**Kick-off: enclosed robotic assembly cell for injection pens**

Our clinical sites assemble small pen batches by hand, with too many loose caps and mislabelled pens. The group's automation team will build them a robotic cell, twelve a year, and the sites' own technicians will maintain it. They must be able to exchange any robot drive on site, without sending the robot away.

The cell fits a cap to each pen body, presses and turns it home, tests its seat with a push of 40 N, inspects the pen, and prints and applies a label. Faulty pens end in a locked place. We want two finished pens a minute.

- **Pens:** body 16 mm across, 96 mm long. Cap 16 mm across, 46 mm long, of which 20 mm enters the body. Seating takes up to 800 N and 2 N m.
- **Loading:** at least 20 pens with their caps at a time. Loading may hold up assembly for 15 seconds at most.
- **Labels:** rolls 22 mm wide, 110 mm across, on a 40 mm core.
- **Rejects:** the plant's 300 x 200 x 120 mm boxes.
- **Robot:** 2.4 kg rated payload at the flange, tool included. Flange to ISO 9409-1-40-4-M6, like our other tools.
- **Space:** a bay of 2.5 x 2.1 m with everything shut. Only the operator's screen may stand out into the aisle. The ceiling is at 2.9 m, and the floor takes 1,500 kg.
- **Supply:** 400 V three-phase, 4 kW connected at most, and air at 6 bar.
- **Room:** ISO 8 clean room, dry, wiped daily with alcohol.
- **Safety:** ISO 10218-2. A power or air failure must not drop a pen or open a guard.

The cost aim is 160,000 euros a cell, built and tested. Processes and suppliers are open.

## Design

## What the pens ask for

A capped pen is 96 + 46 - 20 = 122 mm long. It can stand upright at every step, so the robot needs three movements and one rotation. Two pens a minute leaves 30 s for five transfers: tray, press, test, inspection, labeller and back. At about 4 s each that is 20 s, so one arm can serve everything if its waits at the stations stay within the other 10 s.

The heaviest process load is 800 N with 2 N m at the cap. The heaviest handling load is the gripper, not the 19 g pen.

## One arm in the middle

| Option | Result |
|---|---|
| Indexing dial with fixed stations | Fast, but each station needs its own transfer unit. Two pens a minute doesn't pay for that. |
| Gantry | Its bridge must pass above the press, at 1,980 mm, so its ram must reach down 960 mm to the trays. |
| Six-axis arm | Two wrist axes have nothing to do. |
| **Four-axis SCARA** | Chosen. |

The arm stands on a 115 mm riser, with stations along the right and rear and trays in front. The farthest tray place puts the quill 894 mm from the shoulder. An 800 mm arm would miss it; links of 580 and 410 mm reach 990 mm.

The quill's stroke follows from the trays. A pen's top stands at 1,019 mm there. To carry a capped pen over the drawer housings at 1,055 mm, its top must rise to 1,177 mm. That takes 158 mm, so the stroke is 200 mm.

I build the arm from bought reducers, frameless motors and encoders. A complete bought arm would be less work, but its drives are often exchanged only by its maker.

## Loading beside a working robot

A door with loose trays would stop the cell for the whole loading. Two drawers don't. Each holds two trays of 12 pens and 12 caps, so 24 sets. A drawer travels 600 mm, which brings every nest in front of the guard. Its tall rear bulkhead then closes the opening, and a safety switch finds it there. The robot stands still only while a drawer is neither locked shut nor right out.

Pens and caps stand equally high and as far apart as the gripper's two hands, which take a pair in one stroke.

## Arm drives

| Axis | Available | Needed |
|---|---|---|
| Shoulder | 2.4 N m x 50 x 0.7 = 84, held to the reducer's 76 N m; 216 peak | Stretched arm about 15 kg m² (estimate): 210°/s in 0.7 s at rated torque, 0.25 s at peak |
| Elbow | 1.3 x 50 x 0.7 = 45.5, held to 39 N m | At full shoulder speed: (3.67 rad/s)² x 0.58 m x 4.0 kg m (estimate) = 31 N m |
| Quill | 0.64 x 1.5 x 2π / 0.025 m x 0.85 = 205 N | 3.5 kg hanging = 34 N; the rest accelerates |
| Roll | 1.4 x 3, less losses = 3.9 N m | Turns quill and gripper, and holds them against the screw nut's torque, 0.64 x 1.5 = 0.96 N m |

A 25 mm lead runs back under weight, so a spring brake sits on the screw nut itself and holds that nut even if the belt breaks: 2 N m x 2π / 0.025 m = 500 N, before friction. The roll axis has no brake. Without power, the roll motor's shorted windings only slow the quill's turning and sinking. Friction in the drive must hold it, against 34 N x 0.025 m / 2π = 0.14 N m. A technician's hand may be under the gripper, so the roll axis must get a spring brake on its spline nut before the first cell is built. The pulleys leave no room for it there, so the outer link must become taller and the quill longer, by at least the 26 mm of a brake like the screw nut's. The castings and the heights of the belts have to be worked out anew for that. The model doesn't have these changes yet, nor the keyed lock that the reject flap needs. The reducers' output bearings carry the links. The shoulder's sees about 190 N m of tilting moment from the arm's weight, to be confirmed with the supplier.

With the locating pins left out, at peak torque each of the riser's four M10 screws takes 216 / (4 x 0.131 m) = 410 N sideways.

## Press, test, camera and label

The press is a 1 kN screw axis with a driven spindle. The spindle slides in its bearings, so all its thrust passes through the load cell. An air chuck holds the pen against 4 N m and slides out 50 mm to where the hands can reach it.

The press's column stands behind the right wall, away from the pens. The price is a 390 mm lever. At the column's near screws, with the counterbores taken as full depth, the steel bed sees 1,000 N x 361 mm / 7,050 mm³ = 51 MPa. S235 this thick yields at 225 MPa. The pens' 800 N pulses the bed by 41 MPa, and a drilled plate endures about 66 MPa (EN 1993-1-9, category 90). The bed's strength is ample, but the frame opens by an estimated 0.95 mm at 1 kN, which the controller subtracts in proportion to the load cell's reading.

A 50 N probe tests the cap. One camera looks down on the pen and another scans its side. The labeller rolls the upright pen between a belt and a foam-faced track. Rejects enter a chute by a 130 mm high window and land in the plant's box behind a locked flap.

## Materials and processes at twelve a year

The cost aim rules out moulds and dies. Castings are kept to the four hollow robot bodies; the rest starts as sheet, plate, bar, tube or extrusion.

| Pieces | Material | Process and what it asks |
|---|---|---|
| Base frame | S235 tube, 76.2 x 6.35 mm; floor joists 50.8 x 3.175 mm | Sawn, welded; drilled afterwards |
| Table | 6061, 25.4 mm | Plasma cut in two plates, drilled |
| Guard profiles | 6063 | Sawn; mostly joined by central end bolts |
| Posts, headers, wall, cabinet doors | 304 sheet | Laser cut, folded where needed |
| Panes | 6 mm polycarbonate | Routed |
| Robot base | Cast iron | Sand cast on one core, wall of at least 10 mm round it |
| Links, link cover | A356 | Sand cast; draft, cores, machined seats |
| Drive housings; rotor shafts | 6061; C45 | Turned |
| Station plates | 6061 | Laser cut or sawn, then drilled or milled |
| Press bed | S235 flat | Sawn, counterbored |
| Trays, fingers, pads | Acetal | Milled; 48 trays a year don't pay for a mould |
| Gripper plate | Glass-fibre epoxy FR4, 9.53 mm | Routed, drilled; cut edges sealed with epoxy, so that they shed no fibres |

The floor limit settles the table. It weighs 3.5 m² x 25.4 mm x 2,700 kg/m³ = 240 kg. An equally stiff steel plate would weigh about 480 kg, which would take the cell's fuller estimate of 1,350 kg past the limit.

Bought parts include the station axes, air slides, grippers, cameras, printer, safety PLC and robot controller.

## Cables and loss of power

The arm's 19 mm harness runs through both hollow joints. The shoulder twists 950 mm of it by 180°, or 189° a metre. Of the arm's own lines, only the two for the tool run outside, from the link cover into the hollow quill.

Springs close the grippers and air opens them. Permanent magnets hold every guard lock without power.

## Building and servicing it

The order is welded frame, table, robot, gripper, stations, drawers, then the loaded cabinet floors, slid in from the front. Guard and wall follow. The press's bed goes through the wall onto its column, and posts and doors come last.

To exchange the shoulder drive, unbolt the robot's base from its riser and free the harness at the connector plate below it. Then take off the hub's lid, undo twelve M5 screws and lift off the arm. Pull out the lip seal, lift off the loose stop ring and undo six M6 screws. The stator is bonded in, so the spare is a whole drive.

## Check against the brief

| Target | Verdict |
|---|---|
| Two pens a minute | To be tested; about 20 s of transfers in 30 s |
| 20 sets a load | Met: 24 a drawer |
| 15 s hold-up | To be tested; only the drawer's two strokes count |
| 800 N, 2 N m | Force met by drive (1,000 N), load cell (2,000 N) and nest (3,000 N); the axis's guide must also carry 800 N x 0.1 m = 80 N m, to be confirmed with the supplier. Torque to be tested: the friction washer needs 2 / (800 x 0.00675 m) = 0.37 |
| 40 N push | To be tested: at the bottom of its travel the axis presses the 50 N probe's tip in by 5 of its 6 mm, about 42 N if the spring is linear from zero |
| Label rolls, reject boxes, tool flange | Met: the rolls fit in width and diameter, and their 40 mm core slides over a 39.5 mm hub, where one of 40 mm would jam; the plant's box has 328 x 246 x 141 mm of room, 127 mm high under the cables, and the flange four M6 on a 40 mm circle |
| Rejects locked away | **Missed:** a 200 N magnet holds the flap, which a hard pull can overcome. The flap must get a keyed lock as well before release; its place between magnet, plant's box and roof has to be worked out |
| 2.4 kg payload | Not shown yet: about 2.3 kg by estimate, which is too close. The tool must be weighed part by part, and the valve box's 6.35 mm walls thinned if it is too heavy. With gripper plate and pin block of aluminium the tool would weigh about 2.6 kg; the plate of glass-fibre epoxy weighs 0.53 kg instead of 0.77 kg, and the acetal block saves 0.04 kg |
| 2.5 x 2.1 m bay | Met: 2,188 x 1,852 mm over handles, stop buttons and couplings; only the screen stands out further |
| 2.9 m ceiling | Met: 2,573 mm to the stack light |
| 1,500 kg | Met by estimate: 1,200 kg, or about 1,350 kg in a fuller count; to be weighed |
| 400 V three-phase, air at 6 bar | Air met: the air drives are rated at 6 bar. Controller, station drives and 24 V supply take 230 V, so the sites must say whether their supply has a neutral; without one, the cell needs a transformer |
| 4 kW | Met at the ratings: 2,000 W robot controller + 800 W station motors + 530 W for 24 V = 3.3 kW, before drive losses. The three 750 W station drives are set to their motors' 400, 200 and 200 W |
| Clean room | To be tested; the profiles' open grooves need extra wiping, and the panes' supplier must confirm that clamped polycarbonate stands the daily alcohol |
| Drive exchange on site | To be tested: possible as whole drives, but for the shoulder's the whole robot, about 55 kg, must be lifted off its riser with a hoist |
| ISO 10218-2 | To be assessed. The arm outreaches the guard, so the controller's safely limited position holds it back; the open roof needs a reach-over check |
| Power or air failure | **Missed:** springs hold the pen and magnets the guards, but the quill may sink by turning the roll axis until that has its brake. Whether the drawers' 500 N magnets withstand a hard pull must be worked out to ISO 14119; if not, they need stronger locks |
| 160,000 euros | Not costed; served by one arm, stock sections and only four castings. Parts, hours and testing must be added up before release |

design.py (build123d, millimetres) builds the pieces and their assembly, and ends with product, the parts list, where each made piece names the folder of its shop programs. Its other words: bodies: what moves as one, the first standing still; joins: how the copies of a body hold; joints: a tree, each at 0 in the pose drawn; stops: copies that meet at the end of a range; loops: pins that close a linkage; couples: gears, screws, belts and cables; followers: pushed along until they touch; cables: drawn only; order: each copy with the way it comes from, and how far; show: about six seconds of the product at work; yearly: how many are made in a year; spec: the ratings, loads, sizes and flows of such a product; drives: what moves each axis; tools: tool points with their payload. Part 1 of 7:

FILE: design.py
"""Enclosed assembly cell for injection pens: frame, guard, drawers, stations and a four-axis SCARA robot."""

import functools
import math
from collections import defaultdict, namedtuple
from contextlib import contextmanager
from types import SimpleNamespace as Sizes

from build123d import *


# ---- Stock
THIN, SHEET, THICK, PLATE = 1.52, 1.9, 3.04, 9.53
STEEL, STAINLESS, GALVANISED = "mild steel S235", "stainless steel 304", "galvanised steel DX51D"
ALU, ALU_SHEET, ALU_PROFILE, ALU_CAST = "aluminium 6061-T6", "aluminium 5052-H32", "aluminium 6063-T6", "aluminium A356"
BRUSHED, ANODISED, WHITE = "#a89d96 stainless steel", "#8f9194 anodised aluminium", "#f1f1f1 paint"
SAND_GREY, BLUE_GREY, FRAME_GREY = "#948b80 anodised aluminium", "#a3a6c4 anodised aluminium", "#3c3d40 paint"

# ---- Body of the cell
FACE_X, FACE_Y, ROOF_Z = 1045, 845, 2230  # outer faces of the guard, top of the roof
CORNER = 95  # from a guard face to the back of a corner post
HALF_X, HALF_Y = FACE_X - CORNER, FACE_Y - CORNER
TABLE_Z, TABLE_T = 785, 25.4
TABLE_PLUGS, TABLE_PLUG_D = (*((-898, y) for y in (-667, -356, -5, 380, 667)), (296, 0), (296, 696)), 20  # capped lifting holes
TABLE_SEAM = -60  # the table is wider than the cutting bed, so it is two plates

# ---- Welded frame of square tube
TUBE, TUBE_WALL, TUBE_R = 76.2, 6.35, 8
LEG_X, LEG_Y = 924, 724  # outer faces of the legs; the rails lie against them
FRAME_Z0, FRAME_Z1 = 107, TABLE_Z - TABLE_T
RAIL_INSET = 44.8  # from a guard face to the rails
BEARERS = (-268, -8)  # cross members under the robot
FOOT_X, FOOT_Y, FOOT_D, FOOT_BOSS = 886, LEG_Y + TUBE / 2, 100, 20
TAB_T, KEEPER_T = PLATE, 4.76
FLOOR_EDGE, FLOOR_L, FLOOR_X, FLOOR_VENT, VENT_D = 945, 1490, 480, (700, 560), 116  # two sheets close the cabinet from rail to rail
JOIST, JOIST_WALL, JOIST_R, JOIST_XS = 50.8, 3.175, 5, (-FLOOR_X, 0, FLOOR_X)  # cross members under the cabinet's floor
PANEL_W, PANEL_H, PANEL_Y = 660, 440, -480
FLOOR_Z = FRAME_Z0 + TUBE + THICK
Gear = namedtuple("Gear", "w h deep poles xs z")  # switchgear on the mounting panel
GEAR = {"Mains inlet": Gear(90, 110, 60, 3, (250,), 140), "Breaker": Gear(72, 90, 70, 4, (190,), 340),
        "Contactor": Gear(45, 78, 90, 3, (100, 30), 340), "Power supply": Gear(62, 124, 118, 4, (-45,), 340), "Safety plc": Gear(220, 110, 80, 22, (-205,), 340),
        "Terminal strip": Gear(150, 56, 44, 10, (80,), 140), "Fuse module": Gear(45, 90, 100, 4, (-28,), 140), "Station drive": Gear(55, 160, 140, 3, (-90, -160, -230), 140)}
DIN_W, DIN_H, DIN_T, DIN_L = 35, 7.5, 1, 640  # EN 60715 top-hat rail
CONTROLLER_Y, AIR_UNIT_Y, GLAND_Y = -330, 260, -679
EARTH_X, EARTH_FLOOR_Y, EARTH_RAIL_Y, EARTH_TABLE_YS = 710, -705, -768, (-300, 0)

# ---- Guard profiles, on a 45 mm grid
BAR, BAR_WALL, BAR_WEB, BAR_CORE = 45, 2.5, 11, 6.8
GROOVE_W, GROOVE_DEEP = 6, 5
HEADER_H, HEADER_SCREW_INSET, HEADER_SCREW_MID = 292, 88, 163
LINTEL_Z = ROOF_Z - HEADER_H  # underside
UPRIGHT_H = ROOF_Z - BAR - TABLE_Z

# ---- Guard doors
DOOR_Z0, DOOR_Z1, DOOR_GAP = 790, 1932, 3
DOOR_H, DOOR_MID = DOOR_Z1 - DOOR_Z0, (DOOR_Z0 + DOOR_Z1) / 2
STEP_Z = 1105  # the front leaves end here, above the drawers
HINGE_SPREAD, HINGE_H, HINGE_D, HINGE_OUT, HINGE_LEAF, DOOR_SWING = 450, 90, 16, 9, 2.4, 90
HINGE_SCREW_ZS, HINGE_WING, HINGE_ACCESS = (10, 35), HINGE_OUT + BAR / 2 + 14, 10  # the leaves lie in the gap between door and upright
CLAMP_SPREAD, CLAMP_INSET, CLAMP_W, CLAMP_H = 378, 98, 22, 24
PANE_T, PANE_GAP, PANE_Y = 6, 3, 10  # PANE_Y: from the middle of the bars to the pane
HANDLE_Z, HANDLE_SPAN, HANDLE_D, HANDLE_OUT, HANDLE_SPLAY = 1521, 132, 14, 57, 22
LONG_RAIL, SHORT_RAIL = HALF_X - 3 * BAR - 1.5 * DOOR_GAP, HALF_Y - 3 * BAR - 1.5 * DOOR_GAP
LEAF_X0 = DOOR_GAP / 2 + BAR  # where a leaf's rails begin
ARMATURE, ARMATURE_Z = (34, 24, 6), DOOR_Z1 - 9  # plates that the guard locks hold
STEP_X = 553  # where the right front leaf steps down beside the drawers
STEP_STRAP, STEP_STILE = (7.94, 44.45, 150), (31.75, 44.45)  # the strap ties the end of the step rail to the stile
SILL_X = STEP_X + STEP_STRAP[0] + STEP_STILE[0]
STAY_AT, STAY_L, STAY_W, STAY_T, STAY_PIN, STAY_STOP = 200, 320, 20, 3, (5.8, 4), 5  # between leaf and lintel, its pin in the lintel's groove

# ---- Cabinet doors
CAB_Z0, CAB_Z1, CAB_DEEP, CAB_JAMB, CAB_GAP = 108.6, 757.5, 22, 38, 4
CAB_MID, CAB_PIVOT, PIVOT_D = (CAB_Z0 + CAB_Z1) / 2, 11, 8
CAB_SWING = round(2 * math.degrees(math.atan2(CAB_PIVOT + CAB_GAP, CAB_PIVOT)), 1)  # until it meets the jamb
LATCH_X, LATCH_ZS, LATCH_TONGUE = 90, (218, 648), 32
BUFFER_X, STRIKER_D, STRIKER_T = 270, 24, 1  # magnetic buffers and their steel discs
PULL_X, PULL_Z, PULL_W, PULL_H = 45, 430, 40, 94
DOOR_LIP, DOOR_LIP_OVER = (24, 400), 16  # on the plain leaf, behind the latched one

# ---- Corner posts, from their inner corner outward
POST, POST_Z0, POST_LEG, POST_EDGE, POST_RETURN = 130, 100, 110, 2.5, 21
POST_H, POST_MID = ROOF_Z - THICK - POST_Z0, 67
COVER_H, COVER_R = POST_H - 0.5, 5
POST_HINGE_ZS, POST_HINGE_X, POST_SCREW_ZS = (310, 1165, 2020), 102.5, (850, 1500, 2120)
POST_LOCK_X, POST_LOCK_ZS, POST_CABLE_Z = 45, (605, 1729), 560
POST_LOCK_GRIP, POST_KEEPER, NUT_PAD, NUT_PAD_EDGE = 28, (29, 26), (20, 36, 6.35), 6  # inside the posts
PANEL_HOLE = 22.3  # IEC 60947-5-1 mounting hole
STOP_Z, BUTTON_ZS, BLANK_ZS, AIR_Z = 1618, (1527, 1476, 1425), (1362, 1311, 1260), 763
PORT_PLUG_Z, FLAP_Z, FLAP, SIDE_FLAP_Z, HATCH_Z, HATCH = 797, 690, (54, 56), 1317, 2128, (104, 126)
LAMP_AT, LAMP_D, LAMP_RISE, LAMP_STEM, LAMP_TIER = (55, 62), 70, 28, 147, 56
ISOLATOR_Z, ISOLATOR, ISOLATOR_BACK = 1100, (54, 84, 70), 7.5  # main switch in the rear right post
COVER_EARTH_X, COVER_EARTH_Z, EARTH_STUD_H = 103, 980, 12  # earth stud of the cover that carries it

# ---- Screen arm
ARM_Z, ARM_D, ARM_WALL, ARM_R = 1872, 48.3, 2.8, 90
ARM_STUB, ARM_SWEEP, ARM_RUN, ARM_DROP = 40, 33, 224, 80
FLANGE_D, FLANGE_T, FLANGE_SOCKET, FLANGE_PCD, ARM_BORE = 100, 32, 20, 78, 40
COUPLING_D, COUPLING_H, COUPLING_SOCKET = 108, 72, 40
SCREEN_W, SCREEN_H, SCREEN_OUT, SCREEN_SHIFT, SCREEN_TURN, SCREEN_SWING = 410, 276, 110, -29, -36, (-150, 120)
COVER_LUG, LUG_LAP = (31.75, 36, 6.35), 12  # stepped, to lap the cover's return from inside
ARM_BACKING, ARM_LUG_ZS = (110, 260, 6.35), (1724, 2020)  # stiffen the cover behind the flange

# ---- Drawers
DRAWER_XS, DRAWER_W, DRAWER_TOP = (-474.5, 215.5), 645, 1055  # middles, width and top of the openings
FRONT_T, FRONT_PROUD, FRONT_Z0 = 6.35, 3, 792
BOX_Z0, BOX_H, BOX_L, HOUSING_H, HOUSING_L = 890, 150, 647, 267, 712
SLIDE_T, SLIDE_H, SLIDE_L, SLIDE_Z, DRAWER_TRAVEL = 12.7, 45, 700, 925, 600
PULL_BAR_Z, PULL_BAR_SPAN = 936, 160
END_POST, EDGE_POST = (31.75, 44.45), (9.53, 44.45)  # slim, so that the leaves swing past them
FILLER, FILLER_BACK = (94.5, 40, 332), 2  # closes the guard between the left housing and the upright
DOCK_X, DOCK_PIN, DOCK_BUSH = 240, 12, 18  # two pins centre a shut drawer
HOUSING_Y = BAR - FACE_Y + HOUSING_L + PLATE  # outer face of the housings' backs
TOP_RIM, TOP_SCREWS = 26, (250, 200)  # the flat frame on each housing
BULKHEAD_ZS, BULKHEAD_GAP = (793, 1049), 3  # a tall rear wall, which closes the opening when its drawer is right out
OUT_SWITCH, OUT_SWITCH_AT, OUT_CABLE_X = (30, 36, 26), (270, -816), -50  # finds the bulkhead there
LOCK_Z, LOCK_CABLE_X, DRAWER_ARMATURE_T = SLIDE_Z + 30, -90, 8
TRAY_W, TRAY_L, TRAY_T, TRAY_Y, NEST, NEST_H, NEST_PITCH, NEST_ROWS = 246, 470, 12, -500, 42, 52, 73, 6
PEN_D, PEN_L, CAP_L, PEN_PROUD, SPIGOT_D, SPIGOT_L = 16, 96, 46, 3, 11, 20  # PEN_PROUD: what stands above the fingers
PEN_POCKET, CAP_POCKET, POCKET_LEAD = (PEN_D + 0.5, 58), (SPIGOT_D + 0.5, 8), 1  # pens and caps stand equally high, and a capped pen passes under the lintel
# x, shift of the rows, pocket. A pen and its cap stand as far apart as the two hands, which take both in one stroke, inner columns first.
NEST_COLUMNS = ((98, 24, PEN_POCKET), (44, 24, PEN_POCKET), (-44, -24, CAP_POCKET), (-98, -24, CAP_POCKET))
TRAY_X, TRAY_RAIL, TRAY_RAIL_Y = TRAY_W / 2 + 3, (19.05, 25.4), 150
TRAY_PIN, TRAY_GRIP, TRAY_GRIP_AT = 8, (84, 28), (66, -204)  # a tray lifts off its two pins by two hand slots
TRAY_Z = BOX_Z0 + SHEET + TRAY_RAIL[1]

# ---- Robot
ROBOT_AT, ROBOT_TURN = (-138, 123), 30
LINK_1, LINK_2 = 580, 410
SHOULDER_POSE, ELBOW_POSE = 217, 107.5  # from +x, and from the inner link
SHOULDER_MID, SHOULDER_LIMIT, ELBOW_LIMIT, ROLL_LIMIT, STROKE = 270, 180, 145, 400, 200
RISER_D, RISER_BORE, RISER_H, RISER_PCD = 300, 190, 115, 262
BASE_Z, BASE_H, BASE_D, BASE_WALL = TABLE_Z + RISER_H, 288, 198, 8
BASE_COLLAR, BASE_STEP = 30, 2
BASE_FOOT, BASE_FOOT_T, BASE_BOLT, BASE_MOUTH = 230, 18, 88, 150
BASE_RECESS, BASE_SEAT, BASE_RING, BASE_PCD = 182, 256, 26, 164  # seat of the shoulder drive
BASE_AIR_Y, BASE_DOWEL_PCD = 45, 208
DRAFT, SEAT_PLAY, BUSH_SEAT = 1.5, 0.04, 36
# Joint drives. Reducers as sold; each drive's z = 0 is the seat of its reducer's flange.
SHOULDER = Sizes(od=147, flange=11, pcd=132, body=115, depth=32.5, out_z=25, length=65.5, bore=36, tube=31.75, shaft=44, out_d=97, out_pcd=72, screw=5, in_d=54, in_pcd=45, in_screw=4,
                 motor=100, stack=15, coil=27, gap_d=75, rotor=62, rim=2.5, bearing=(60, 78, 10), cap=120, lead_r=43.5, ratio=50)
ELBOW = Sizes(od=115, flange=9, pcd=102, body=90, depth=27.5, out_z=21, length=55.5, bore=29, tube=25.4, shaft=35, out_d=76, out_pcd=57, screw=4, in_d=42, in_pcd=35.5, in_screw=3,
              motor=85, stack=13, coil=23, gap_d=63, rotor=51, rim=2.2, bearing=(50, 65, 7), cap=104, lead_r=37, ratio=50)
CAP_SPIGOT, BEARING_FLOAT = 2.2, 0.3
for _drive in (SHOULDER, ELBOW):
    _drive.in_z = _drive.out_z + 1 - _drive.length  # face of the wave generator
    _drive.stack_z = _drive.in_z - 12 - _drive.stack
    _drive.wall_z = _drive.stack_z - 7.5
    _drive.bearing_z = _drive.wall_z - 1.5 - _drive.bearing[2]
    _drive.end_z = _drive.bearing_z - CAP_SPIGOT - BEARING_FLOAT
DRIVE_FLANGE, DRIVE_BODY, ROTOR_WEB, CAP_H, CAP_FLOOR, ENCODER_T, LEAD_HOLE, CABLE_TUBE_WALL = 10, 146, 5, 18, 5, 6, 5.5, 1.5
HARNESS_D, HARNESS_GUIDE, HARNESS_COIL = 19, 23, (120, 60, 118)  # the bundle that passes both joints, the bore it twists in, and its coil in the base
# End stops. The shoulder's lug carries a loose ring along until that meets its pin, which allows more than a full turn.
OVERRUN, LUG_R, LUG_BOSS = 2, 80, (26, 20)
STOP_RING = Sizes(d=145, t=7.94, tab=12, pin=8, pin_r=67.5, notch_d=126)
STOP_FLOAT = round(math.degrees(math.asin((STOP_RING.tab + 13) / 2 / LUG_R))) + OVERRUN
BUFFER_R, BUFFER_D, BUFFER_H = 50.3, 9.5, 10.5  # at the elbow
ELBOW_LUG = ELBOW_LIMIT + OVERRUN + round(math.degrees((BUFFER_D + 10) / 2 / BUFFER_R))
LINK_Z = BASE_Z + BASE_SEAT + DRIVE_FLANGE + SHOULDER.out_z  # underside of the inner link, its z = 0
LINK_PARTING, LINK_WALL, LINK_FLOOR = 71, 6, 12
HUB_R, HUB_H, HUB_MOUTH, HUB_LID_D, HUB_LID_PCD = 100, 101, 120, 180, 150
KNEE_R, KNEE_Z0, KNEE_Z1, KNEE_MOUTH, KNEE_LID_D, KNEE_LID_PCD = 70, 41, 149, 90, 126, 108
BEAM = ((14, 96, 4, 93), (150, 87, 17, 101), (290, 76, 37, 117), (430, 66, 47, 132), (560, 60, 49, 139))  # x, half width, underside, top
BEAM_R, BEAM_MOUTH = 20, (40, 94, 9, 94)  # BEAM_MOUTH: where the hollow leaves the shoulder hub
BARREL_D, BARREL_SKIRT, BARREL_PCD = 138, 118, 122
FOREARM_Z = LINK_Z + KNEE_Z1 + ELBOW.out_z - ELBOW.end_z  # underside of the outer link, its z = 0
SEAM_Z, FOREARM_WALL, FOREARM_FLOOR, ELBOW_PAD = 77, 5, 7, 10
TAIL, TAIL_HALF, TAIL_R, NOSE_R = 112, 80, 42, 59
CHEEK = ((-98, 89, 22), (60, 90, 600), (420, 72, 8))  # raised side panels: x, half width, corner radius
CHEEK_Z0, CHEEK_TOP = 6, ((-115, 127), (200, 120), (430, 94))
CROWN = ((-120, 152), (200, 154), (480, 86))
CHIN_X, CHIN_Z, CHIN_FLOOR = 258, -38, 12
TOWER_Z, TOWER_X, TOWER_R, DOME_Z, DOME_R, BEACON_X = 184, 333, 39, 200, 72, -22
COVER_SCREWS, SCALLOP_Z, SCALLOP_W = ((-40, 83), (222, 74), (371, 67)), 32, 14
USER_PORTS = ((313, 13), (313, -13), (340, 15), (340, -15))
# Quill drives in the outer link
DECK_Z, DECK_BOSSES, BOSS_D = 45, ((100, 50), (330, 43)), 24
DECK_PINS, DECK_WINDOW = ((107.5, 50), (322.5, -43)), (76, 44, 262)
QUILL_D, QUILL_BORE, QUILL_Z0, QUILL_L, QUILL_LEAD, QUILL_STOP = 25, 16, -126, 440, 25, 5
SPLINE_NUT, SCREW_NUT = Sizes(d=62, flange=80, pcd=71), Sizes(d=58, flange=74, pcd=66)
NUT_D, NUT_PCD, NUT_FLANGE = 44, 35, 7
BELT_PITCH, BELT_T, LIFT_BELT_W, ROLL_BELT_W, PULLEY_RIMS = 3, 1.3, 9, 15, 3  # GT3 3M
LIFT_PULLEY_H, ROLL_PULLEY_H = LIFT_BELT_W + PULLEY_RIMS, ROLL_BELT_W + PULLEY_RIMS
MOTOR_FLANGE, KEYS = 6, {12: (4, 1.5), 14: (5, 2)}  # width and height of the key on a motor's shaft
LIFT = Sizes(teeth=40, nut_teeth=60, length=88, plugs=80, centres=239.8, z=28, high=LIFT_PULLEY_H, side=60, pilot=50, pcd=70, screw=4, shaft=14, hub=26, window=44)  # for a belt of 630 mm
ROLL = Sizes(teeth=30, nut_teeth=90, length=117, plugs=45, centres=68.9, z=9, high=ROLL_PULLEY_H, side=46, pilot=35, pcd=53, screw=3, shaft=12, hub=22, window=34)  # for a belt of 330 mm; it stands in the tower
BRAKE = Sizes(d=62, high=26, pcd=52, hub=42, hub_high=12, z=DECK_Z + 50)  # on the screw nut, so that it holds the quill even without its belt
BELT_SETTING, MOTOR_SLOT, NUT_PLATE_T = (-2, 4), 4.5, 4.76  # how far each motor slides to tighten and to slacken its belt
SCREW_NUT_SEAT, QUILL_FLAT = SCREW_NUT.d + SEAT_PLAY, 1
BOARD_X, BOARD, BOARD_HOLES, BOARD_RISE = 96, (66, 76, 1.6), (56, 66), 8
BOARD_SOCKETS = {"supply": (-24, 0), "elbow encoder": (-10, 30), "lift encoder": (10, 16), "roll encoder": (10, 30), "brake": (10, -16), "beacon": (-10, -30), "tool": (10, -30)}

# ---- Gripper, from the end of the quill
TOOL_D, TOOL_H, TOOL_SOCKET, TOOL_PCD, TOOL_PILOT = 50, 47, 40, 40, (25, 4)  # ISO 9409-1-40-4-M6
QUILL_UP = CHIN_Z - QUILL_Z0 - TOOL_SOCKET  # until the tool flange meets the spline nut
LID_T, VALVE_BOX, VALVE_BOX_WALL, VALVE_BOX_H, VALVE_BOX_TURN = 7.94, 95.25, 6.35, 65, 45
LID_BORE = TOOL_PILOT[0] - 0.02
HANDS = ((150, 0), (20, 75))  # where the long hand holds a cap, and the short one a pen
GRIPPER_PLATE_T = PLATE  # of glass-fibre epoxy: in aluminium it would take the tool past the robot's payload
HAND, JAW, JAW_X, JAW_STROKE, JAW_RESERVE = (52, 24, 22), (12, 18, 6), 5, 6, 2  # JAW_RESERVE: stroke left when a pen is held
HAND_SCREW, HAND_PIN_X, JAW_SCREW = (18, 6), -6, (JAW_X + JAW[0] / 2, 4.5)
SLEEVE_D, SLEEVE_L, SLEEVE_SUNK, SLEEVE_SEAT = 5, 4.35, 1.5, 3.5  # two centring sleeves take a finger's moment; their depth in the jaw, their seat in the finger
FINGER_X, FINGER_VEE, FINGER_T = 3, 120, 12.7  # open, the fingers stand 18 apart and leave a pen in any direction
TEACH_PIN = (10, 38)  # a pointed pin by each hand, with which its places are taught
# The long hand: a gusseted bracket, an upright slide and a gripper with cranked fingers. Depths count from the plate's underside.
Slide = namedtuple("Slide", "length w h start table travel t")
BRACKET_X, BRACKET_YS, BRACKET_DEEP = 141, (-26, 69), 32
GUSSET_X, GUSSET_T, GUSSET_WINDOW = 60, 7.94, (76, 121, 16)
CAP_SLIDE, CAP_SLIDE_UP, CAP_SLIDE_END, CAP_YOKE_T = Slide(44, 24, 12, 4, 16, 20, 6), 14, 8, 6.35
CAP_GRIPPER_AT, THROTTLE_AT = (-15, 26), (111, -6)  # the gripper from the cap's axis
PIN_BLOCK, PIN_BLOCK_PIN_X = (57, 19.05, 31.75), 110
# The short hand lies square to the valve box. From the pen's axis, x runs across its long jaws and y along them.
PEN_GRIPPER_Y, PEN_RISER, PEN_RISER_X = 58, (57, 25.4, 25.4), -2.5
PEN_JAW, PEN_JAW_ROOT, PEN_JAW_PIN = (24, 15, 68), JAW_X + JAW[0], (-11, 36)  # half width and overhang at the pen, far end
PEN_PAD_T, PEN_PAD_SCREW = 15.88, (17, 8)
STEADY_XS, STEADY_Y, STEADY_T, STEADY_PLAY = (-10, 66), 5, 19.05, 0.2  # takes the thrust off the jaws when a pen is pushed into a nest
JAW_SENSOR, JAW_SENSOR_TAB, JAW_SENSOR_GAP, JAW_SENSOR_DEEP = (8, 42), (24, 66, 7.94), 1, 52  # it faces the open steel jaw
HAND_H = HAND[2] + JAW[2]
CAP_YOKE_DEEP = CAP_SLIDE.length - CAP_SLIDE_UP + CAP_SLIDE_END
HELD_DEEP = CAP_YOKE_DEEP + CAP_YOKE_T + HAND_H - PEN_PROUD  # the top of both pen and cap
PEN_JAW_DEEP = PEN_RISER[2] + HAND_H
PIN_DEEP = PEN_JAW_DEEP + FINGER_T

# ---- Stations
FOOT_PLATE, FOOT_PIN = (44.45, 160, 15.875), (-13, 50)
STAND_Z = TABLE_Z + FOOT_PLATE[2]
PRESS_X, PRESS_Y = 610, 492
PRESS_COLUMN, PRESS_COLUMN_X, PRESS_BOLT = (88.9, 101.6, 274), FACE_X - BAR, 29  # a solid column behind the wall takes the press's moment
PRESS_FOOT, PRESS_FOOT_BOLT, PRESS_SUNK = (PRESS_COLUMN[0], 180, 25.4), 72, 6
PRESS_BED_T, PRESS_BACK_X, PRESS_BACK, RIB = 25.4, 765, (19.05, 82.55, 360), (108, 15.88, 330)
PRESS_BED_W, PRESS_BED_NOSE, PRESS_BED_Z = PRESS_COLUMN[1], 104, TABLE_Z + PRESS_FOOT[2] + PRESS_COLUMN[2]
PRESS_AXIS, PRESS_TRAVEL, PRESS_CARRIAGE_Z = Sizes(w=60, deep=65, length=680, carriage=130, at=180), (-130, 40), 1300
SLIDE_PLATE, SLIDE_PLATE_Z, BLOCK_Z, BLOCK_H, BRACKET_T = (19.05, 69.85, 270), 1166, 1212, 72, 19.05
SPINDLE_D, SPINDLE_BAR, SPINDLE_Z0, DIE_D, DIE_H, BLOCK_NOSE = 15, 20.637, 1150, 56, 54, 42
SPINDLE_END, SPINDLE_FIT, SPINDLE_FLOAT, CELL_FOOT, CELL_H, CELL_HUB = (11, 14), SPINDLE_D - 0.02, 1, 44, 70, (30, 14)
OLDHAM, DIE_FLOOR, DIE_PAD = (30, 32), 12, 2
DIE_NOSE, DIE_NECK, DIE_COLLAR = (44, 10), (34, 10), (30, 20)
FLAG_ROOT, FLAG_TIP, FLAG_W, FLAG_T, FLAG_PCD = 16, 33, 14, 4.76, 47  # four lobes, by which a sensor counts the die's turns
SENSOR_STRIP, SENSOR_STRIP_Z, DIE_SENSOR_Z, TURN_SENSOR_Z = (22, 76, 4.76), 1122, 1134, 1175
SPINDLE_PILOT, BLOCK_BORE, BLOCK_SEAT = 50, 27, 31.98  # seats of two 6002 bearings
ANVIL_D, TEST_ANVIL_H, PEN_NEST_H, PEN_NEST_FLOOR = 50.8, 175, 40, 14
PRESS_ANVIL, ANVIL_HOLE, NEST_SLIDE, NEST_TABLE, NEST_TRAVEL = (150, 50.8, 88.9), 11, 20, (70, 14), 50  # the nest slides out to where both hands reach it
CHUCK_Z = TABLE_Z + PRESS_ANVIL[2] + NEST_SLIDE + NEST_TABLE[1]
CLIP_OUT, CLIP_ZS, AXIS_CLIP, SLIDE_CLIP_Z = 28, (1200, 1400), (750, 1760), 1365  # cable clamps behind the press
LIFT_AT, LIFT_COLUMN, LIFT_AXIS_Z = (884.5, -282), 484, 1000
LIFT_AXIS, LIFT_TRAVEL = Sizes(w=72, deep=62, length=300, carriage=70, at=98), (-39, 71)
APRON, APRON_Z, PROBE_PLATE, PROBE_AT = (15.875, 250, 82.55), 1089.5, (142, 250, 15.88), (680, -215)
GUARD_X, GUARD = 765, (150, 268, 303)
GUARD_SENSORS = (("Mark sensor", PROBE_AT[1] - LIFT_AT[1], 1048), ("Part sensor", -23, 1033))  # y from the axis, z
INSPECTION_X, INSPECTION_YS, INSPECTION_COLUMN = 912.5, (40, 215), 436
HOOD_Y, HOOD, HOOD_Z = 198, (160, 194, 600), 1295
SHELF_Z, INSPECTION_NEST_AT = 955, (748, 190)
# A cross slide brings the side camera up to the pen, and a lift takes it from label to cap
CROSS_SLIDE, CROSS_SLIDE_AT, SCAN_LIFT, SCAN_LIFT_Z = Slide(320, 40, 22, 25, 60, 64, 8), (-75, 1195), Slide(150, 36, 18, 15, 50, 60, 8), 982
SCAN_PLATE, SCAN_PLATE_Z, CAMERA_ARM = (80, 245), 975, (94, 36, 46)
SCAN_Y, CAMERA_Z = CROSS_SLIDE_AT[0] + CROSS_SLIDE.start + CROSS_SLIDE.table / 2, SCAN_LIFT_Z + SCAN_LIFT.start + SCAN_LIFT.table / 2
LABELLER_XS, LABELLER_Y, LABELLER_COLUMN, WEB_PLATE_Y = (-480, 120), 590, 100, 630
BIN_X, BIN_Y, BIN, BIN_NOSE, BIN_SILL = -700, 200, (295, 270, 200), 33, 55  # rear wall, middle, size, part above the door's rail
CHUTE, CHUTE_WALL, CHUTE_X, CHUTE_H, CHUTE_LEAN = 101.6, 1.5, -810, 220, 32
CHUTE_WINDOW = (97, 30, 130, 5)  # in its rear wall, where the cap fingers bring an upright pen in: width, depth under the rim, height, radius
TOTE, TOTE_WALL = (300, 200, 117), 2.5  # Euro box on a shelf in the reject box
CHUTE_SENSOR_AT, JUNCTION_AT = (36, 130), (-22, -70)
TABLE_PORTS = {"press": (PRESS_BACK_X + PRESS_BACK[0] / 2, PRESS_Y + PRESS_BACK[1] / 2 + CLIP_OUT), "nest": (585, 570), "reject": (-725, 86),
               "test": (885, -180), "inspection": (845, 128), "scan": (866, -95), "labeller": (-180, 690), "label drives": (-150, 520), "front": (-880, -610), "rear": (-880, 610),
               "left drawer": (DRAWER_XS[0] + LOCK_CABLE_X, -25), "right drawer": (DRAWER_XS[1] + LOCK_CABLE_X, -25)}  # cable entries
GROMMET_HOLE, POST_CABLE_HOLE, POST_CABLE_X = 13, 32, 26
# Upright pens roll between a belt and a rail with a foam face, which they press in by 1 mm
WRAP_XS, WRAP_Y, WRAP_D, WRAP_T, WRAP_ZS, WRAP_GAP = (-245, 175), 590, 66, 2, (13, 38), PEN_D - 1
WRAP_BACK, TRACK_XS, TRACK, FOAM_T, PEN_STOP_X = (340, 63.5, 38.1), (-285, 187), 38.1, 6, 172
WEB_XS, WEB_H, IONISER_AT, AMPLIFIER_X = (-615, -318), 250, (-495, 222), -342
END_ANGLE, END_ANGLE_X, AMPLIFIER_ANGLE = (38.1, 50.8, 9.525), -365, (44.45, 25.4, 3.175, 70)
ION_BAR, ION_BAR_AT, ION_CLAMP = (12, 142), (-470, 610, 177), (50, 31.75, 19.05)
# The label web runs on edge, labels toward the rear: from the reel round two rollers, between print head and platen, through the gap fork to the peel edge.
# There the liner turns back toward the front and goes to the winder. The label runs on with its face on the belt and its glue toward the pen
LABEL_ZS, LABEL_T, LABEL_Y, LABEL_OUT, REEL_AT, REEL_D, REEL_CORE, ROLLER_X, ROLLER_D = (14, 36), 0.3, 556.5, 10, (-535, 710), 110, 40, -634, 16
PRINTER_AT, PRINTER, PLATEN_X, PLATEN_D = (-515, 591), (190, 62, 125), -560, 24
FORK_X, PEEL_X, PEEL_ANGLE, PEEL_L, WINDER_D, WINDER_RUN = -395, -262, 16, 52, 44, 100
ROLLER_H, ROLLER_HUB, ROLLER_POST = 39.7, (20, 11), 8
STEPPER = Sizes(side=42, length=48, pilot=22, holes=31, shaft=5, out=30)  # NEMA 17
BELT_FACE = WRAP_Y - WRAP_D / 2 - WRAP_T
LANE_Y = BELT_FACE - WRAP_GAP / 2
WEB_Z = STAND_Z + LABELLER_COLUMN + PLATE  # top of the labeller's deck

# ---- Standard screws. Those in the robot, the gripper and the slides, and all set screws and pins, are fitted with threadlocker.
PITCH = {3: 0.5, 4: 0.7, 5: 0.8, 6: 1, 8: 1.25, 10: 1.5, 12: 1.75, 16: 2, 20: 2.5}
CLEARANCE = {3: 3.4, 4: 4.5, 5: 5.5, 6: 6.6, 8: 9, 10: 11}
COUNTERBORE = {3: 6.5, 4: 8, 5: 10, 6: 11, 8: 15, 10: 18}
CAP_HEAD = {3: 5.5, 4: 7, 5: 8.5, 6: 10, 8: 13, 10: 16}  # ISO 4762
BUTTON_HEAD = {3: 5.7, 4: 7.6, 5: 9.5, 6: 10.5, 8: 14}  # ISO 7380
CLINCH = {3: (4.2, 1.4, 6.3, 1.5), 5: (6.4, 2.2, 8.7, 2)}  # self-clinching nuts: hole, shank, body, height
FLAT_HEAD = {3: 6.72, 4: 8.96, 5: 11.2, 6: 13.44, 8: 17.92}  # ISO 10642
SCREW_NORMS = {"Cap": "ISO4762", "Button": "ISO7380", "Flat": "ISO10642"}
LENGTHS = (5, 6, 8, 10, 12, 16, 20, 25, 30, 35, 40, 45, 50, 55, 60, 65, 70, 80, 90, 100)

EAST, WEST, BACK, FRONT, UP, DOWN = (1, 0, 0), (-1, 0, 0), (0, 1, 0), (0, -1, 0), (0, 0, 1), (0, 0, -1)
CUT = Mode.SUBTRACT


# ======== The list of pieces, and features that many of them share

Bore = namedtuple("Bore", "at way d depth through tap tap_depth counter sunk cone ream", defaults=(True, 0, 0, 0, 0, 0, False))
PIECES, PLACES, BORES = {}, defaultdict(list), defaultdict(dict)
_building = []


def listed(entry):
    """Lists make_side_plate as the piece "Side plate"."""
    def register(make):
        folder = make.__name__.removeprefix("make_")
        name = folder.replace("_", " ").capitalize()
        PIECES[name] = entry if "bought" in entry else {"folder": folder, **entry}

        @functools.wraps(make)
        def build():
            _building.append(name)
            part = make()
            _building.pop()
            return part
        build.piece = name
        return build
    return register


def made(material, finish, **more):
    return listed({"material": material, "finish": finish, **more})


def bought(sold_as, finish, grams, material="steel", **more):
    return listed({"bought": sold_as, "finish": finish, "grams": grams, "material": material, **more})


def thread(male, d, pitch, start, end):
    return {"male": male, "d": d, "pitch": pitch, "from": list(start), "to": list(end)}


def sin(degrees):
    return math.sin(math.radians(degrees))


def cos(degrees):
    return math.cos(math.radians(degrees))


def tan(degrees):
    return math.tan(math.radians(degrees))


def ring_of(count, pcd, z, start=0, x=0, y=0):
    return [(x + pcd / 2 * cos(start + 360 * k / count), y + pcd / 2 * sin(start + 360 * k / count), z) for k in range(count)]


def outline(corners):
    """A face through corners (x, y), or (x, y, radius) where they are rounded."""
    if sum(p[0] * q[1] - p[1] * q[0] for p, q in zip(corners, corners[1:] + corners[:1])) < 0:
        corners = corners[::-1]
    edges, ends = [], []
    for before, corner, after in zip(corners[-1:] + corners[:-1], corners, corners[1:] + corners[:1]):
        here = Vector(*corner[:2])
        if len(corner) < 3 or not corner[2]:
            ends.append((here, here))
            continue
        a, b = (Vector(*before[:2]) - here).normalized(), (Vector(*after[:2]) - here).normalized()
        half = math.acos(a.dot(b)) / 2
        ends.append((here + a * corner[2] / math.tan(half), here + b * corner[2] / math.tan(half)))
        edges.append(Edge.make_three_point_arc(ends[-1][0], here + (a + b).normalized() * corner[2] * (1 / math.sin(half) - 1), ends[-1][1]))
    edges += [Edge.make_line(p[1], q[0]) for p, q in zip(ends, ends[1:] + ends[:1]) if (p[1] - q[0]).length > 1e-6]
    face = Face(Wire(edges))
    return face if face.normal_at().Z > 0 else -face


def mirrored(half):
    """Corners of an outline that is symmetric about x, from those on its +y side."""
    return [*half, *((x, -y, *r) for x, y, *r in reversed(half) if y)]


def folded(path, t):
    """Section of sheet t thick that lies to the left of path, bent with an inner radius of t, or of a corner's third value."""
    points = [Vector(*p[:2]) for p in path]
    left = [Vector(a.Y - b.Y, b.X - a.X).normalized() for a, b in zip(points, points[1:])]
    near, far = [], []
    for p, r, a, b in zip(points, ((*p, t)[2] for p in path), left[:1] + left, left + left[-1:]):
        turn, q = a.cross(b).Z, p + (a + b) * t / (1 + a.dot(b))
        radii = (0, 0) if abs(turn) < 1e-6 else (r + t, r) if turn > 0 else (r, r + t)
        near.append((p.X, p.Y, radii[0]))
        far.append((q.X, q.Y, radii[1]))
    return outline(near + far[::-1])


def block(xs, ys, zs, mode=Mode.ADD, r=0):
    """A block between two values on each axis, with upright edges of radius r."""
    (x0, x1), (y0, y1), (z0, z1) = (sorted(v) if isinstance(v, tuple) else (-v / 2, v / 2) for v in (xs, ys, zs))
    extrude(Pos(0, 0, z0) * outline([(x0, y0, r), (x1, y0, r), (x1, y1, r), (x0, y1, r)]), z1 - z0, dir=UP, mode=mode)


def rod(d, start, way, length, mode=Mode.ADD):
    with Locations(Plane(start, z_dir=way)):
        Cylinder(d / 2, length, align=(Align.CENTER, Align.CENTER, Align.MIN), mode=mode)


def disc(d, z0, z1, mode=Mode.ADD, x=0, y=0):
    rod(d, (x, y, min(z0, z1)), UP, abs(z1 - z0), mode)


def turned(corners, mode=Mode.ADD, x=0, y=0):
    """Revolves corners (diameter, z), or (diameter, z, radius), about an upright axis."""
    revolve(Pos(x, y) * (Plane.XZ * outline([(d / 2, *rest) for d, *rest in corners])), Axis((x, y, 0), UP), mode=mode)


def sector(d, start, end, z0, z1, mode=Mode.ADD):
    """A slice of a cylinder between two angles: the dog of a hinge's own stop, or the room it turns in."""
    revolve(Rot(0, 0, start) * (Plane.XZ * outline([(0, z0), (d / 2, z0), (d / 2, z1), (0, z1)])), Axis.Z, end - start, mode=mode)


def pan(w, l, deep, t):
    """A tray of sheet, w by l, with four flanges folded up and open corners."""
    for plane, across, along in ((Plane.XZ, w, l), (Plane.YZ, l, w)):
        extrude(plane * folded([(-across / 2, deep), (-across / 2, 0), (across / 2, 0), (across / 2, deep)], t), along / 2 - 2.5 * t, both=True)


@functools.cache
def cutter(d, depth, through, tap, tap_depth, counter, sunk, cone, ream):
    """The room that drill, counterbore, countersink, reamer and tap leave, along +z. Threads are plain, at their major diameter."""
    steps = [(counter, -2), (counter, sunk), (d, sunk)] if counter else [(cone, 0), (d, (cone - d) / 2)] if cone else [(tap or d, 0)]
    if tap and tap_depth < depth:
        steps += [(tap, tap_depth), (d, tap_depth), (d, depth)]
    elif ream and not through:
        steps += [(d, depth - 0.5), (round(d - 0.2, 1), depth - 0.5), (round(d - 0.2, 1), depth)]
    else:
        steps += [(tap or d, depth)]
    corners = [(0, steps[0][1]), *((across / 2, z) for across, z in steps), (0, depth + (0 if through else steps[-1][0] / 2 / tan(59)))]
    return Solid.revolve(Plane.XZ * outline(corners), 360, Axis.Z)


def screw_holes():
    """Cuts the holes that the assembly gives the piece in hand, for its screws and pins."""
    bores = BORES[_building[-1]].values()
    if bores:
        add([Plane(b.at, z_dir=b.way).location * cutter(*b[2:]) for b in bores], mode=CUT)


def flat_piece(corners, t, windows=()):
    """A plate t thick on z = 0, with round windows (x, y, d) and its screw holes."""
    with BuildPart() as plate:
        extrude(outline(corners), t, dir=UP)
        for x, y, d in windows:
            disc(d, 0, t, CUT, x, y)
        screw_holes()
    return plate.part


def solid_bar(w, l, h):
    """A sawn length of flat bar on z = 0, with its screw holes."""
    with BuildPart() as length:
        block(w, l, (0, h))
        screw_holes()
    return length.part


def angle_bar(w, l, t, h):
    """A sawn length of angle on z = 0, with its heel on the axis and its legs along +x and +y."""
    return flat_piece([(0, 0), (w, 0), (w, t), (t, t), (t, l), (0, l)], h)


def rectangle(w, l, r=0, x=0, y=0):
    return [(x - w / 2, y - l / 2, r), (x + w / 2, y - l / 2, r), (x + w / 2, y + l / 2, r), (x - w / 2, y + l / 2, r)]


def turned_piece(corners):
    with BuildPart() as piece:
        turned(corners)
        screw_holes()
    return piece.part


def plain_ring(bore, d, z0, z1):
    return turned_piece([(bore, z0), (d, z0), (d, z1), (bore, z1)])


# ======== Standard parts


def make_cap_screw(d, length):
    with BuildPart() as screw:
        turned([(0, -length), (0.8 * d, -length), (d, 0.1 * d - length), (d, 0), (CAP_HEAD[d], 0), (CAP_HEAD[d], 0.9 * d), (CAP_HEAD[d] - 0.2 * d, d), (0, d)])
        with BuildSketch(Plane.XY.offset(d)):
            RegularPolygon(0.4 * d, 6, major_radius=False)
        extrude(amount=-0.55 * d, mode=CUT)
    return screw.part


def make_button_screw(d, length):
    with BuildPart() as screw:
        turned([(0, -length), (0.8 * d, -length), (d, 0.1 * d - length), (d, 0), (BUTTON_HEAD[d], 0), (BUTTON_HEAD[d], 0.1 * d), (0.8 * BUTTON_HEAD[d], 0.36 * d), (0.85 * d, 0.55 * d), (0, 0.55 * d)])
        with BuildSketch(Plane.XY.offset(0.55 * d)):
            RegularPolygon(0.31 * d, 6, major_radius=False)
        extrude(amount=-0.33 * d, mode=CUT)
    return screw.part


def make_flat_screw(d, length):
    with BuildPart() as screw:
        turned([(0, -length), (0.8 * d, -length), (d, 0.1 * d - length), (d, (d - FLAT_HEAD[d]) / 2), (FLAT_HEAD[d], 0), (0, 0)])
        with BuildSketch():
            RegularPolygon(0.31 * d, 6, major_radius=False)
        extrude(amount=-0.4 * d, mode=CUT)
    return screw.part


def make_set_screw(d, length):
    with BuildPart() as screw:
        turned([(0, -length), (0.8 * d, -length), (d, 0.1 * d - length), (d, 0), (0, 0)])
        with BuildSketch():
            RegularPolygon(0.25 * d, 6, major_radius=False)
        extrude(amount=-0.5 * d, mode=CUT)
    return screw.part


def make_dowel(d, length):
    with BuildPart() as pin:
        disc(d, 0, length)
        chamfer(pin.edges().filter_by(GeomType.CIRCLE), 0.06 * d)
    return pin.part


def make_hard_dowel(d, length):
    """Its shank is ground oversize for a press fit, behind a shallow relief."""
    lead, shank = 0.06 * d, d + 0.02
    with BuildPart() as pin:
        turned([(0, 0), (d - 2 * lead, 0), (d, lead), (d, d - 1), (d - 0.4, d - 0.5), (shank, d), (shank, length - lead), (shank - 2 * lead, length), (0, length)])
    return pin.part


def make_diamond_pin(d, length):
    """The head that stands out is relieved on four sides, and bears on two lands that look along y; an undercut parts it from the shank."""
    lead, neck, shank = 0.06 * d, 0.7 * d, d + 0.02
    with BuildPart() as pin:
        turned([(0, 0), (d - 2 * lead, 0), (d, lead), (d, d - 0.6), (neck, d - 0.6), (neck, d), (shank, d), (shank, length - lead), (d - 2 * lead, length), (0, length)])
        for side in (-1, 1):
            extrude(outline(mirrored([(side * 0.36 * d, 0), (side * 0.06 * d, 0.6 * d), (side * d, 0.6 * d)])), d - 0.3, dir=UP, mode=CUT)
    return pin.part


def hexagon_nut(d, flats, high):
    with BuildPart() as nut:
        with BuildSketch():
            RegularPolygon(flats / 2, 6, major_radius=False)
            Circle(d / 2, mode=CUT)
        extrude(amount=high)
    return nut.part


@listed({"bought": "ISO4032 M20"})
def make_foot_nut():
    return hexagon_nut(20, 30, 18)


@listed({"bought": "ISO7089 M8"})
def make_pivot_washer():
    return plain_ring(8.4, 16, 0, 1.6)


@listed({"bought": "ISO7089 M8"})
def make_anvil_washer():
    return plain_ring(8.4, 16, 0, 1.6)


@bought("panel nut M22 x 1.5", "black plastic", 4, "PA6", threads=[thread(False, 22, 1.5, (0, 0, 0), (0, 0, 5))])
def make_panel_nut():
    return hexagon_nut(22, 27, 5)


def clinch_nut(d):
    """On the back of a sheet at z = 0; its knurled shank is pressed into the hole."""
    hole, shank, body, high = CLINCH[d]
    return turned_piece([(d, -shank), (hole, -shank), (hole, 0), (body, 0), (body, high), (d, high)])


@bought("self-clinching nut M3, knurled, for stainless sheet", "stainless steel", 0.3, threads=[thread(False, 3, 0.5, (0, 0, -1.4), (0, 0, 1.5))])
def make_small_clinch_nut():
    return clinch_nut(3)


@bought("self-clinching nut M5, knurled", "zinc steel", 0.8, threads=[thread(False, 5, 0.8, (0, 0, -2.2), (0, 0, 2))])
def make_large_clinch_nut():
    return clinch_nut(5)


def grommet(hole, bore, deep, rim):
    """A rubber sleeve with its rim on z = 0, a little larger than its hole."""
    return turned_piece([(bore, -deep), (hole - 0.6, -deep), (hole + 0.4, 1 - deep), (hole + 0.4, 0), (hole + rim, 0), (hole + rim, 2), (bore, 2)])


@bought("cable grommet 13, EPDM, push-in", "black rubber", 0.7, "rubber")
def make_small_grommet():
    return grommet(GROMMET_HOLE, 10, 6, 4)

# ======== Base frame and table


def frame_tube(length, side=TUBE, wall=TUBE_WALL, r=TUBE_R):
    with BuildPart() as tube:
        with BuildSketch():
            RectangleRounded(side, side, r)
            RectangleRounded(side - 2 * wall, side - 2 * wall, r - wall, mode=CUT)
        extrude(amount=length)
        screw_holes()
    return tube.part


@made(STEEL, FRAME_GREY)
def make_frame_leg():
    return frame_tube(FRAME_Z1 - FRAME_Z0)


@made(STEEL, FRAME_GREY)
def make_long_top_rail():
    return frame_tube(2 * LEG_X)


@made(STEEL, FRAME_GREY)
def make_long_bottom_rail():
    return frame_tube(2 * LEG_X)


@made(STEEL, FRAME_GREY)
def make_short_top_rail():
    return frame_tube(2 * LEG_Y)


@made(STEEL, FRAME_GREY)
def make_short_bottom_rail():
    return frame_tube(2 * LEG_Y)

@made(STEEL, FRAME_GREY)
def make_robot_bearer():
    return frame_tube(2 * LEG_Y)


@made(STEEL, FRAME_GREY)
def make_floor_joist():
    return frame_tube(2 * LEG_Y, JOIST, JOIST_WALL, JOIST_R)


@made(STEEL, FRAME_GREY, threads=[thread(False, 20, 2.5, (0, 0, 0), (0, 0, FOOT_BOSS))])
def make_foot_boss():
    return turned_piece([(0, 0), (36, 0), (38, 1), (38, FOOT_BOSS), (0, FOOT_BOSS)])


@made(STEEL, FRAME_GREY)
def make_pivot_tab():
    return flat_piece(rectangle(50, 57, 3, y=31.5), TAB_T)


@made(STEEL, FRAME_GREY)
def make_latch_keeper():
    return flat_piece(rectangle(30, 26, 2), KEEPER_T)


@bought("levelling foot M20 x 120, base 100, 2000 kg", "black plastic", 620, threads=[thread(True, 20, 2.5, (0, 0, 50), (0, 0, 140))])
def make_levelling_foot():
    with BuildPart() as foot:
        turned([(0, 0), (FOOT_D - 8, 0), (FOOT_D - 8, 4), (FOOT_D, 4), (FOOT_D, 17, 4), (36, 24), (30, 32), (20, 32), (20, 140), (0, 140)])
        with BuildSketch(Plane.XY.offset(34)):
            RegularPolygon(12, 6, major_radius=False)
        extrude(amount=12)
    return foot.part


def table_corners(side, seam):
    x, y = HALF_X - 1, HALF_Y - 1  # notches for the corner posts
    half = [(FACE_X, seam), (FACE_X, side * y), (x, side * y), (x, side * FACE_Y)]
    return half + [(-px, py) for px, py in reversed(half)]


@made(ALU, "#c9c2bc anodised aluminium")
def make_table_front():
    return flat_piece(table_corners(-1, TABLE_SEAM - 0.25), TABLE_T)


@made(ALU, "#c9c2bc anodised aluminium")
def make_table_rear():
    return flat_piece(table_corners(1, TABLE_SEAM + 0.25), TABLE_T, [(*ROBOT_AT, 120)])


@bought("cable entry grommet 24, EPDM, push-in", "black rubber", 5, "rubber")
def make_table_grommet():
    return grommet(24, 20, 20, 10)


@bought("sealing cap 20, soft, push-in", "#7d5a45 plastic", 3, "TPU")
def make_table_plug():
    return turned_piece([(0, -8), (TABLE_PLUG_D - 1, -8), (TABLE_PLUG_D + 0.3, -7), (TABLE_PLUG_D + 0.3, 0), (27, 0), (25, 1), (12, 1), (12, -4), (0, -4)])


# ======== Controls in the base cabinet


def floor_sheet(side):
    """Half of the floor, notched for two legs, with a vent."""
    x, y = LEG_X - TUBE - 2, LEG_Y - TUBE - 2
    corners = mirrored([(0.5, FLOOR_L / 2, 2), (x, FLOOR_L / 2, 2), (x, y, 3), (FLOOR_EDGE, y, 2)])
    return flat_piece([(side * u, v, r) for u, v, r in corners], THICK, [(side * FLOOR_VENT[0], FLOOR_VENT[1], VENT_D)])


@made(GALVANISED, "zinc steel")
def make_cabinet_floor():
    return floor_sheet(-1)


@made(GALVANISED, "zinc steel")
def make_switchgear_floor():
    return floor_sheet(1)


@made(GALVANISED, "zinc steel")
def make_mounting_panel():
    with BuildPart() as panel:
        extrude(Plane.YZ * folded([(0, PANEL_H), (0, 0), (90, 0)], THICK), PANEL_W / 2, both=True)
        screw_holes()
    return panel.part


@bought("DIN rail 35 x 7.5, EN 60715, 640 long", "zinc steel", 210)
def make_din_rail():
    with BuildPart() as rail:
        block(DIN_L, DIN_W - 8, (0, DIN_H))
        block(DIN_L, DIN_W, (DIN_H - DIN_T, DIN_H))
        block(DIN_L, DIN_W - 8 - 2 * DIN_T, (DIN_T, DIN_H), CUT)
        screw_holes()
    return rail.part


def control_gear():
    """A finger-safe device that clips over the flanges of a DIN rail on z = 0, with a row of screw terminals on each shoulder."""
    w, h, deep, poles, _, _ = GEAR[_building[-1]]
    with BuildPart() as gear:
        block(w, h, (1, 0.65 * deep), r=2)
        block(w, 0.55 * h, (1, deep), r=2)
        block(w, DIN_W - 1, (0, DIN_H), CUT)
        block(w, DIN_W, (DIN_H - DIN_T, DIN_H), CUT)
        with Locations((0, 0, 0.65 * deep)), GridLocations(w / poles, 0.78 * h, poles, 2):
            Hole(min(4.2, 0.3 * w / poles), 5)
    return gear.part


@bought("mains feed terminals 400 V 32 A, 5 pole, with a cover", "#9b9d9a plastic", 240, "PA6")
def make_mains_inlet():
    return control_gear()


GLAND_THREAD = (20, 1.5)


@bought("cable gland M20 x 1.5 with strain relief, for a cord of 12", "#9b9d9a plastic", 12, "PA6", threads=[thread(True, *GLAND_THREAD, (0, 0, 0), (0, 0, -10))])
def make_mains_gland():
    with BuildPart() as gland:
        turned([(12, -10), (20, -10), (20, 0), (23, 0), (23, 26, 6), (12, 26)])
        with BuildSketch():
            RegularPolygon(12, 6, major_radius=False)
            Circle(6, mode=CUT)
        extrude(amount=5)
    return gland.part


@bought("gland lock nut M20 x 1.5", "#9b9d9a plastic", 3, "PA6", threads=[thread(False, *GLAND_THREAD, (0, 0, 0), (0, 0, 5))])
def make_gland_nut():
    return hexagon_nut(20, 26, 5)


@bought("circuit breaker 3 pole and neutral 400 V C16", "#e4e4e0 plastic", 380, "PA6")
def make_breaker():
    return control_gear()


@bought("safety contactor 3 pole 400 V 18 A, coil 24 V", "#55585c plastic", 420, "PA6")
def make_contactor():
    return control_gear()


@bought("power supply 230 V to 24 V 20 A 480 W", "aluminium", 900, "aluminium")
def make_power_supply():
    return control_gear()


@bought("electronic fuse module 24 V, six ways of 6 A", "#9b9d9a plastic", 220, "PC")
def make_fuse_module():
    return control_gear()


@bought("safety PLC 24 V with 40 inputs, 24 outputs in three separately fed groups, timed safety outputs and network switch", "#e8c51a plastic", 1100, "PC")
def make_safety_plc():
    return control_gear()


@bought("servo drive 230 V 750 W with safe stop 1 and a 24 V logic supply", "#2b2d30 plastic", 1200, "PC")
def make_station_drive():
    return control_gear()


@bought("terminal strip 20 way with earth terminals, 400 V 24 A", "#9b9d9a plastic", 350, "PA6")
def make_terminal_strip():
    return control_gear()


@bought("earth stud M6 with ring lug, nut and toothed lock washer", "brass", 10, "brass", threads=[thread(True, 6, 1, (0, 0, 0), (0, 0, -8))])
def make_earth_stud():
    return turned_piece([(0, -8), (6, -8), (6, 0), (14, 0), (14, 3), (10, 3), (10, 8), (6, 8), (6, 12), (0, 12)])


@bought("weld stud ISO 13918 M6 x 12, stainless, for earth, with ring lug, nut and toothed lock washer", "stainless steel", 8, STAINLESS)
def make_welded_earth_stud():
    return turned_piece([(0, 0), (14, 0), (14, 3), (10, 3), (10, 8), (6, 8), (6, EARTH_STUD_H), (0, EARTH_STUD_H)])


@bought("robot controller 230 V 2 kW, four servo drives with safe stop 1, safely limited position and dynamic braking, 24 V logic supply, brake output and fan", "#d6d6d2 paint", 24000)
def make_robot_controller():
    with BuildPart() as case:
        block(445, 365, (0, 270), r=6)
        with Locations(Plane.XZ.offset(182.5)), Locations((-90, 135)), GridLocations(16, 0, 12, 1):
            Box(7, 190, 8, mode=CUT)  # air inlet
        block((60, 190), (-197, -180), (170, 230), r=3)  # robot socket
        screw_holes()
    return case.part


@bought("air preparation unit G1/4 6 bar with filter, regulator, safe exhaust valve and a manifold, 24 V", "#3f6fb0 plastic", 2600, "aluminium")
def make_air_unit():
    with BuildPart() as unit:
        block(260, 80, (0, 70), r=4)
        disc(56, 70, 170, x=-90)
        disc(44, 70, 130, x=-25)
        with Locations((70, 0, 85)), GridLocations(22, 0, 4, 1):
            Box(18, 70, 30)
        screw_holes()
    return unit.part


@bought("filter fan 24 V 6 W, 120 mm", "black plastic", 420, "PBT")
def make_cabinet_fan():  # case and impeller in one piece
    with BuildPart() as fan:
        block(150, 150, (0, 45), r=8)
        disc(VENT_D, 0, 45, CUT)
        disc(44, 6, 40)
        with Locations((0, 0, 23)), PolarLocations(38, 7):
            Box(44, 26, 2, rotation=(35, 0, 0))
        screw_holes()
    return fan.part


@bought("outlet filter 150 for a cabinet", "black plastic", 160, "ABS")
def make_outlet_filter():  # drawn without its mat
    with BuildPart() as grille:
        block(150, 150, (0, 24), r=8)
        disc(VENT_D, 0, 21, CUT)
        with Locations((0, 0, 22)), GridLocations(8, 0, 12, 1):
            Box(4, 70, 4, mode=CUT)
        screw_holes()
    return grille.part


# ======== Guard: profiles, headers and wall


def bar_section(cells):
    """Closed clean-room profile of one or two 45 mm cells, with a groove in each side face and a screw port in each cell."""
    void = BAR / 2 - BAR_WALL - BAR_WEB / 2
    with BuildSketch(mode=Mode.PRIVATE) as section:
        RectangleRounded(BAR, BAR * cells, 3)
        with GridLocations(0, BAR, 1, cells):
            Circle(BAR_CORE / 2, mode=CUT)
            with GridLocations(void + BAR_WEB, void + BAR_WEB, 2, 2):
                RectangleRounded(void, void, 4, mode=CUT)
            with GridLocations(BAR, 0, 2, 1):
                Rectangle(2 * GROOVE_DEEP, GROOVE_W, mode=CUT)
    return section.sketch


def bar(length, cells=1):
    section = bar_section(cells)
    with BuildPart() as profile:
        extrude(section, length)
        screw_holes()
    return profile.part


@made(ALU_PROFILE, ANODISED)
def make_upright():
    return bar(UPRIGHT_H, 2)


@made(ALU_PROFILE, ANODISED)
def make_wall_upright():
    return bar(UPRIGHT_H, 2)


@made(ALU_PROFILE, "aluminium")
def make_long_roof_rail():
    return bar(2 * HALF_X, 2)


@made(ALU_PROFILE, "aluminium")
def make_short_roof_rail():
    return bar(2 * HALF_Y, 2)


@made(ALU_PROFILE, "aluminium")
def make_roof_beam():
    return bar(2 * (FACE_X - 2 * BAR), 2)


@made(ALU_PROFILE, "aluminium")
def make_roof_strut():
    return bar(FACE_Y - 3 * BAR, 2)


@made(ALU, "aluminium")
def make_roof_gusset():
    return flat_piece(mirrored([(-BAR, 125, 4), (BAR, 125, 4), (125, BAR, 4)]), THICK)


@made(ALU, "aluminium")
def make_roof_cross_plate():
    return flat_piece(mirrored([(-125, BAR, 4), (-BAR, 125, 4), (BAR, 125, 4), (125, BAR, 4)]), THICK)


@made(ALU_PROFILE, ANODISED)
def make_long_lintel():
    return bar(2 * (HALF_X - BAR))


@made(ALU_PROFILE, ANODISED)
def make_short_lintel():
    return bar(2 * (HALF_Y - BAR))


@made(STAINLESS, "#35322f paint")
def make_long_header():
    return flat_piece(rectangle(2 * HALF_X - 1, HEADER_H, 1), THIN)


@made(STAINLESS, "#35322f paint")
def make_short_header():
    return flat_piece(rectangle(2 * HALF_Y - 1, HEADER_H, 1), THIN)


@made(STAINLESS, BRUSHED)
def make_right_wall():
    with BuildPart() as wall:
        block(2 * HALF_Y - 4, UPRIGHT_H - 6, (0, THIN), r=2)
        with Locations((PRESS_Y, TABLE_Z + UPRIGHT_H / 2 - 2 - PRESS_BED_Z - PRESS_BED_T / 2)):
            Box(PRESS_BED_W + 4, PRESS_BED_T + 4, 2 * THIN, mode=CUT)  # for the press's bed; y is down
        screw_holes()
    return wall.part


# ======== Guard doors. A leaf's x runs from the middle of its side toward its hinge.


@made(ALU_PROFILE, ANODISED)
def make_hinge_stile():
    return bar(DOOR_H)


@made(ALU_PROFILE, ANODISED)
def make_front_hinge_stile():
    return bar(DOOR_H)


@made(ALU_PROFILE, ANODISED)
def make_meeting_stile():
    return bar(DOOR_H)


@made(ALU_PROFILE, ANODISED)
def make_front_meeting_stile():
    return bar(DOOR_Z1 - STEP_Z)


@made(ALU_PROFILE, ANODISED)
def make_long_door_rail():
    return bar(LONG_RAIL)


@made(ALU_PROFILE, ANODISED)
def make_short_door_rail():
    return bar(SHORT_RAIL)


@made(ALU_PROFILE, ANODISED)
def make_step_rail():
    return bar(STEP_X - LEAF_X0)


@made(ALU, ANODISED)
def make_step_stile():
    return solid_bar(*STEP_STILE, DRAWER_TOP - DOOR_Z0)


@made(ALU, ANODISED)
def make_step_strap():
    return solid_bar(*STEP_STRAP)


@made(ALU_PROFILE, ANODISED)
def make_sill_rail():
    return bar(LEAF_X0 + LONG_RAIL - STEP_X)
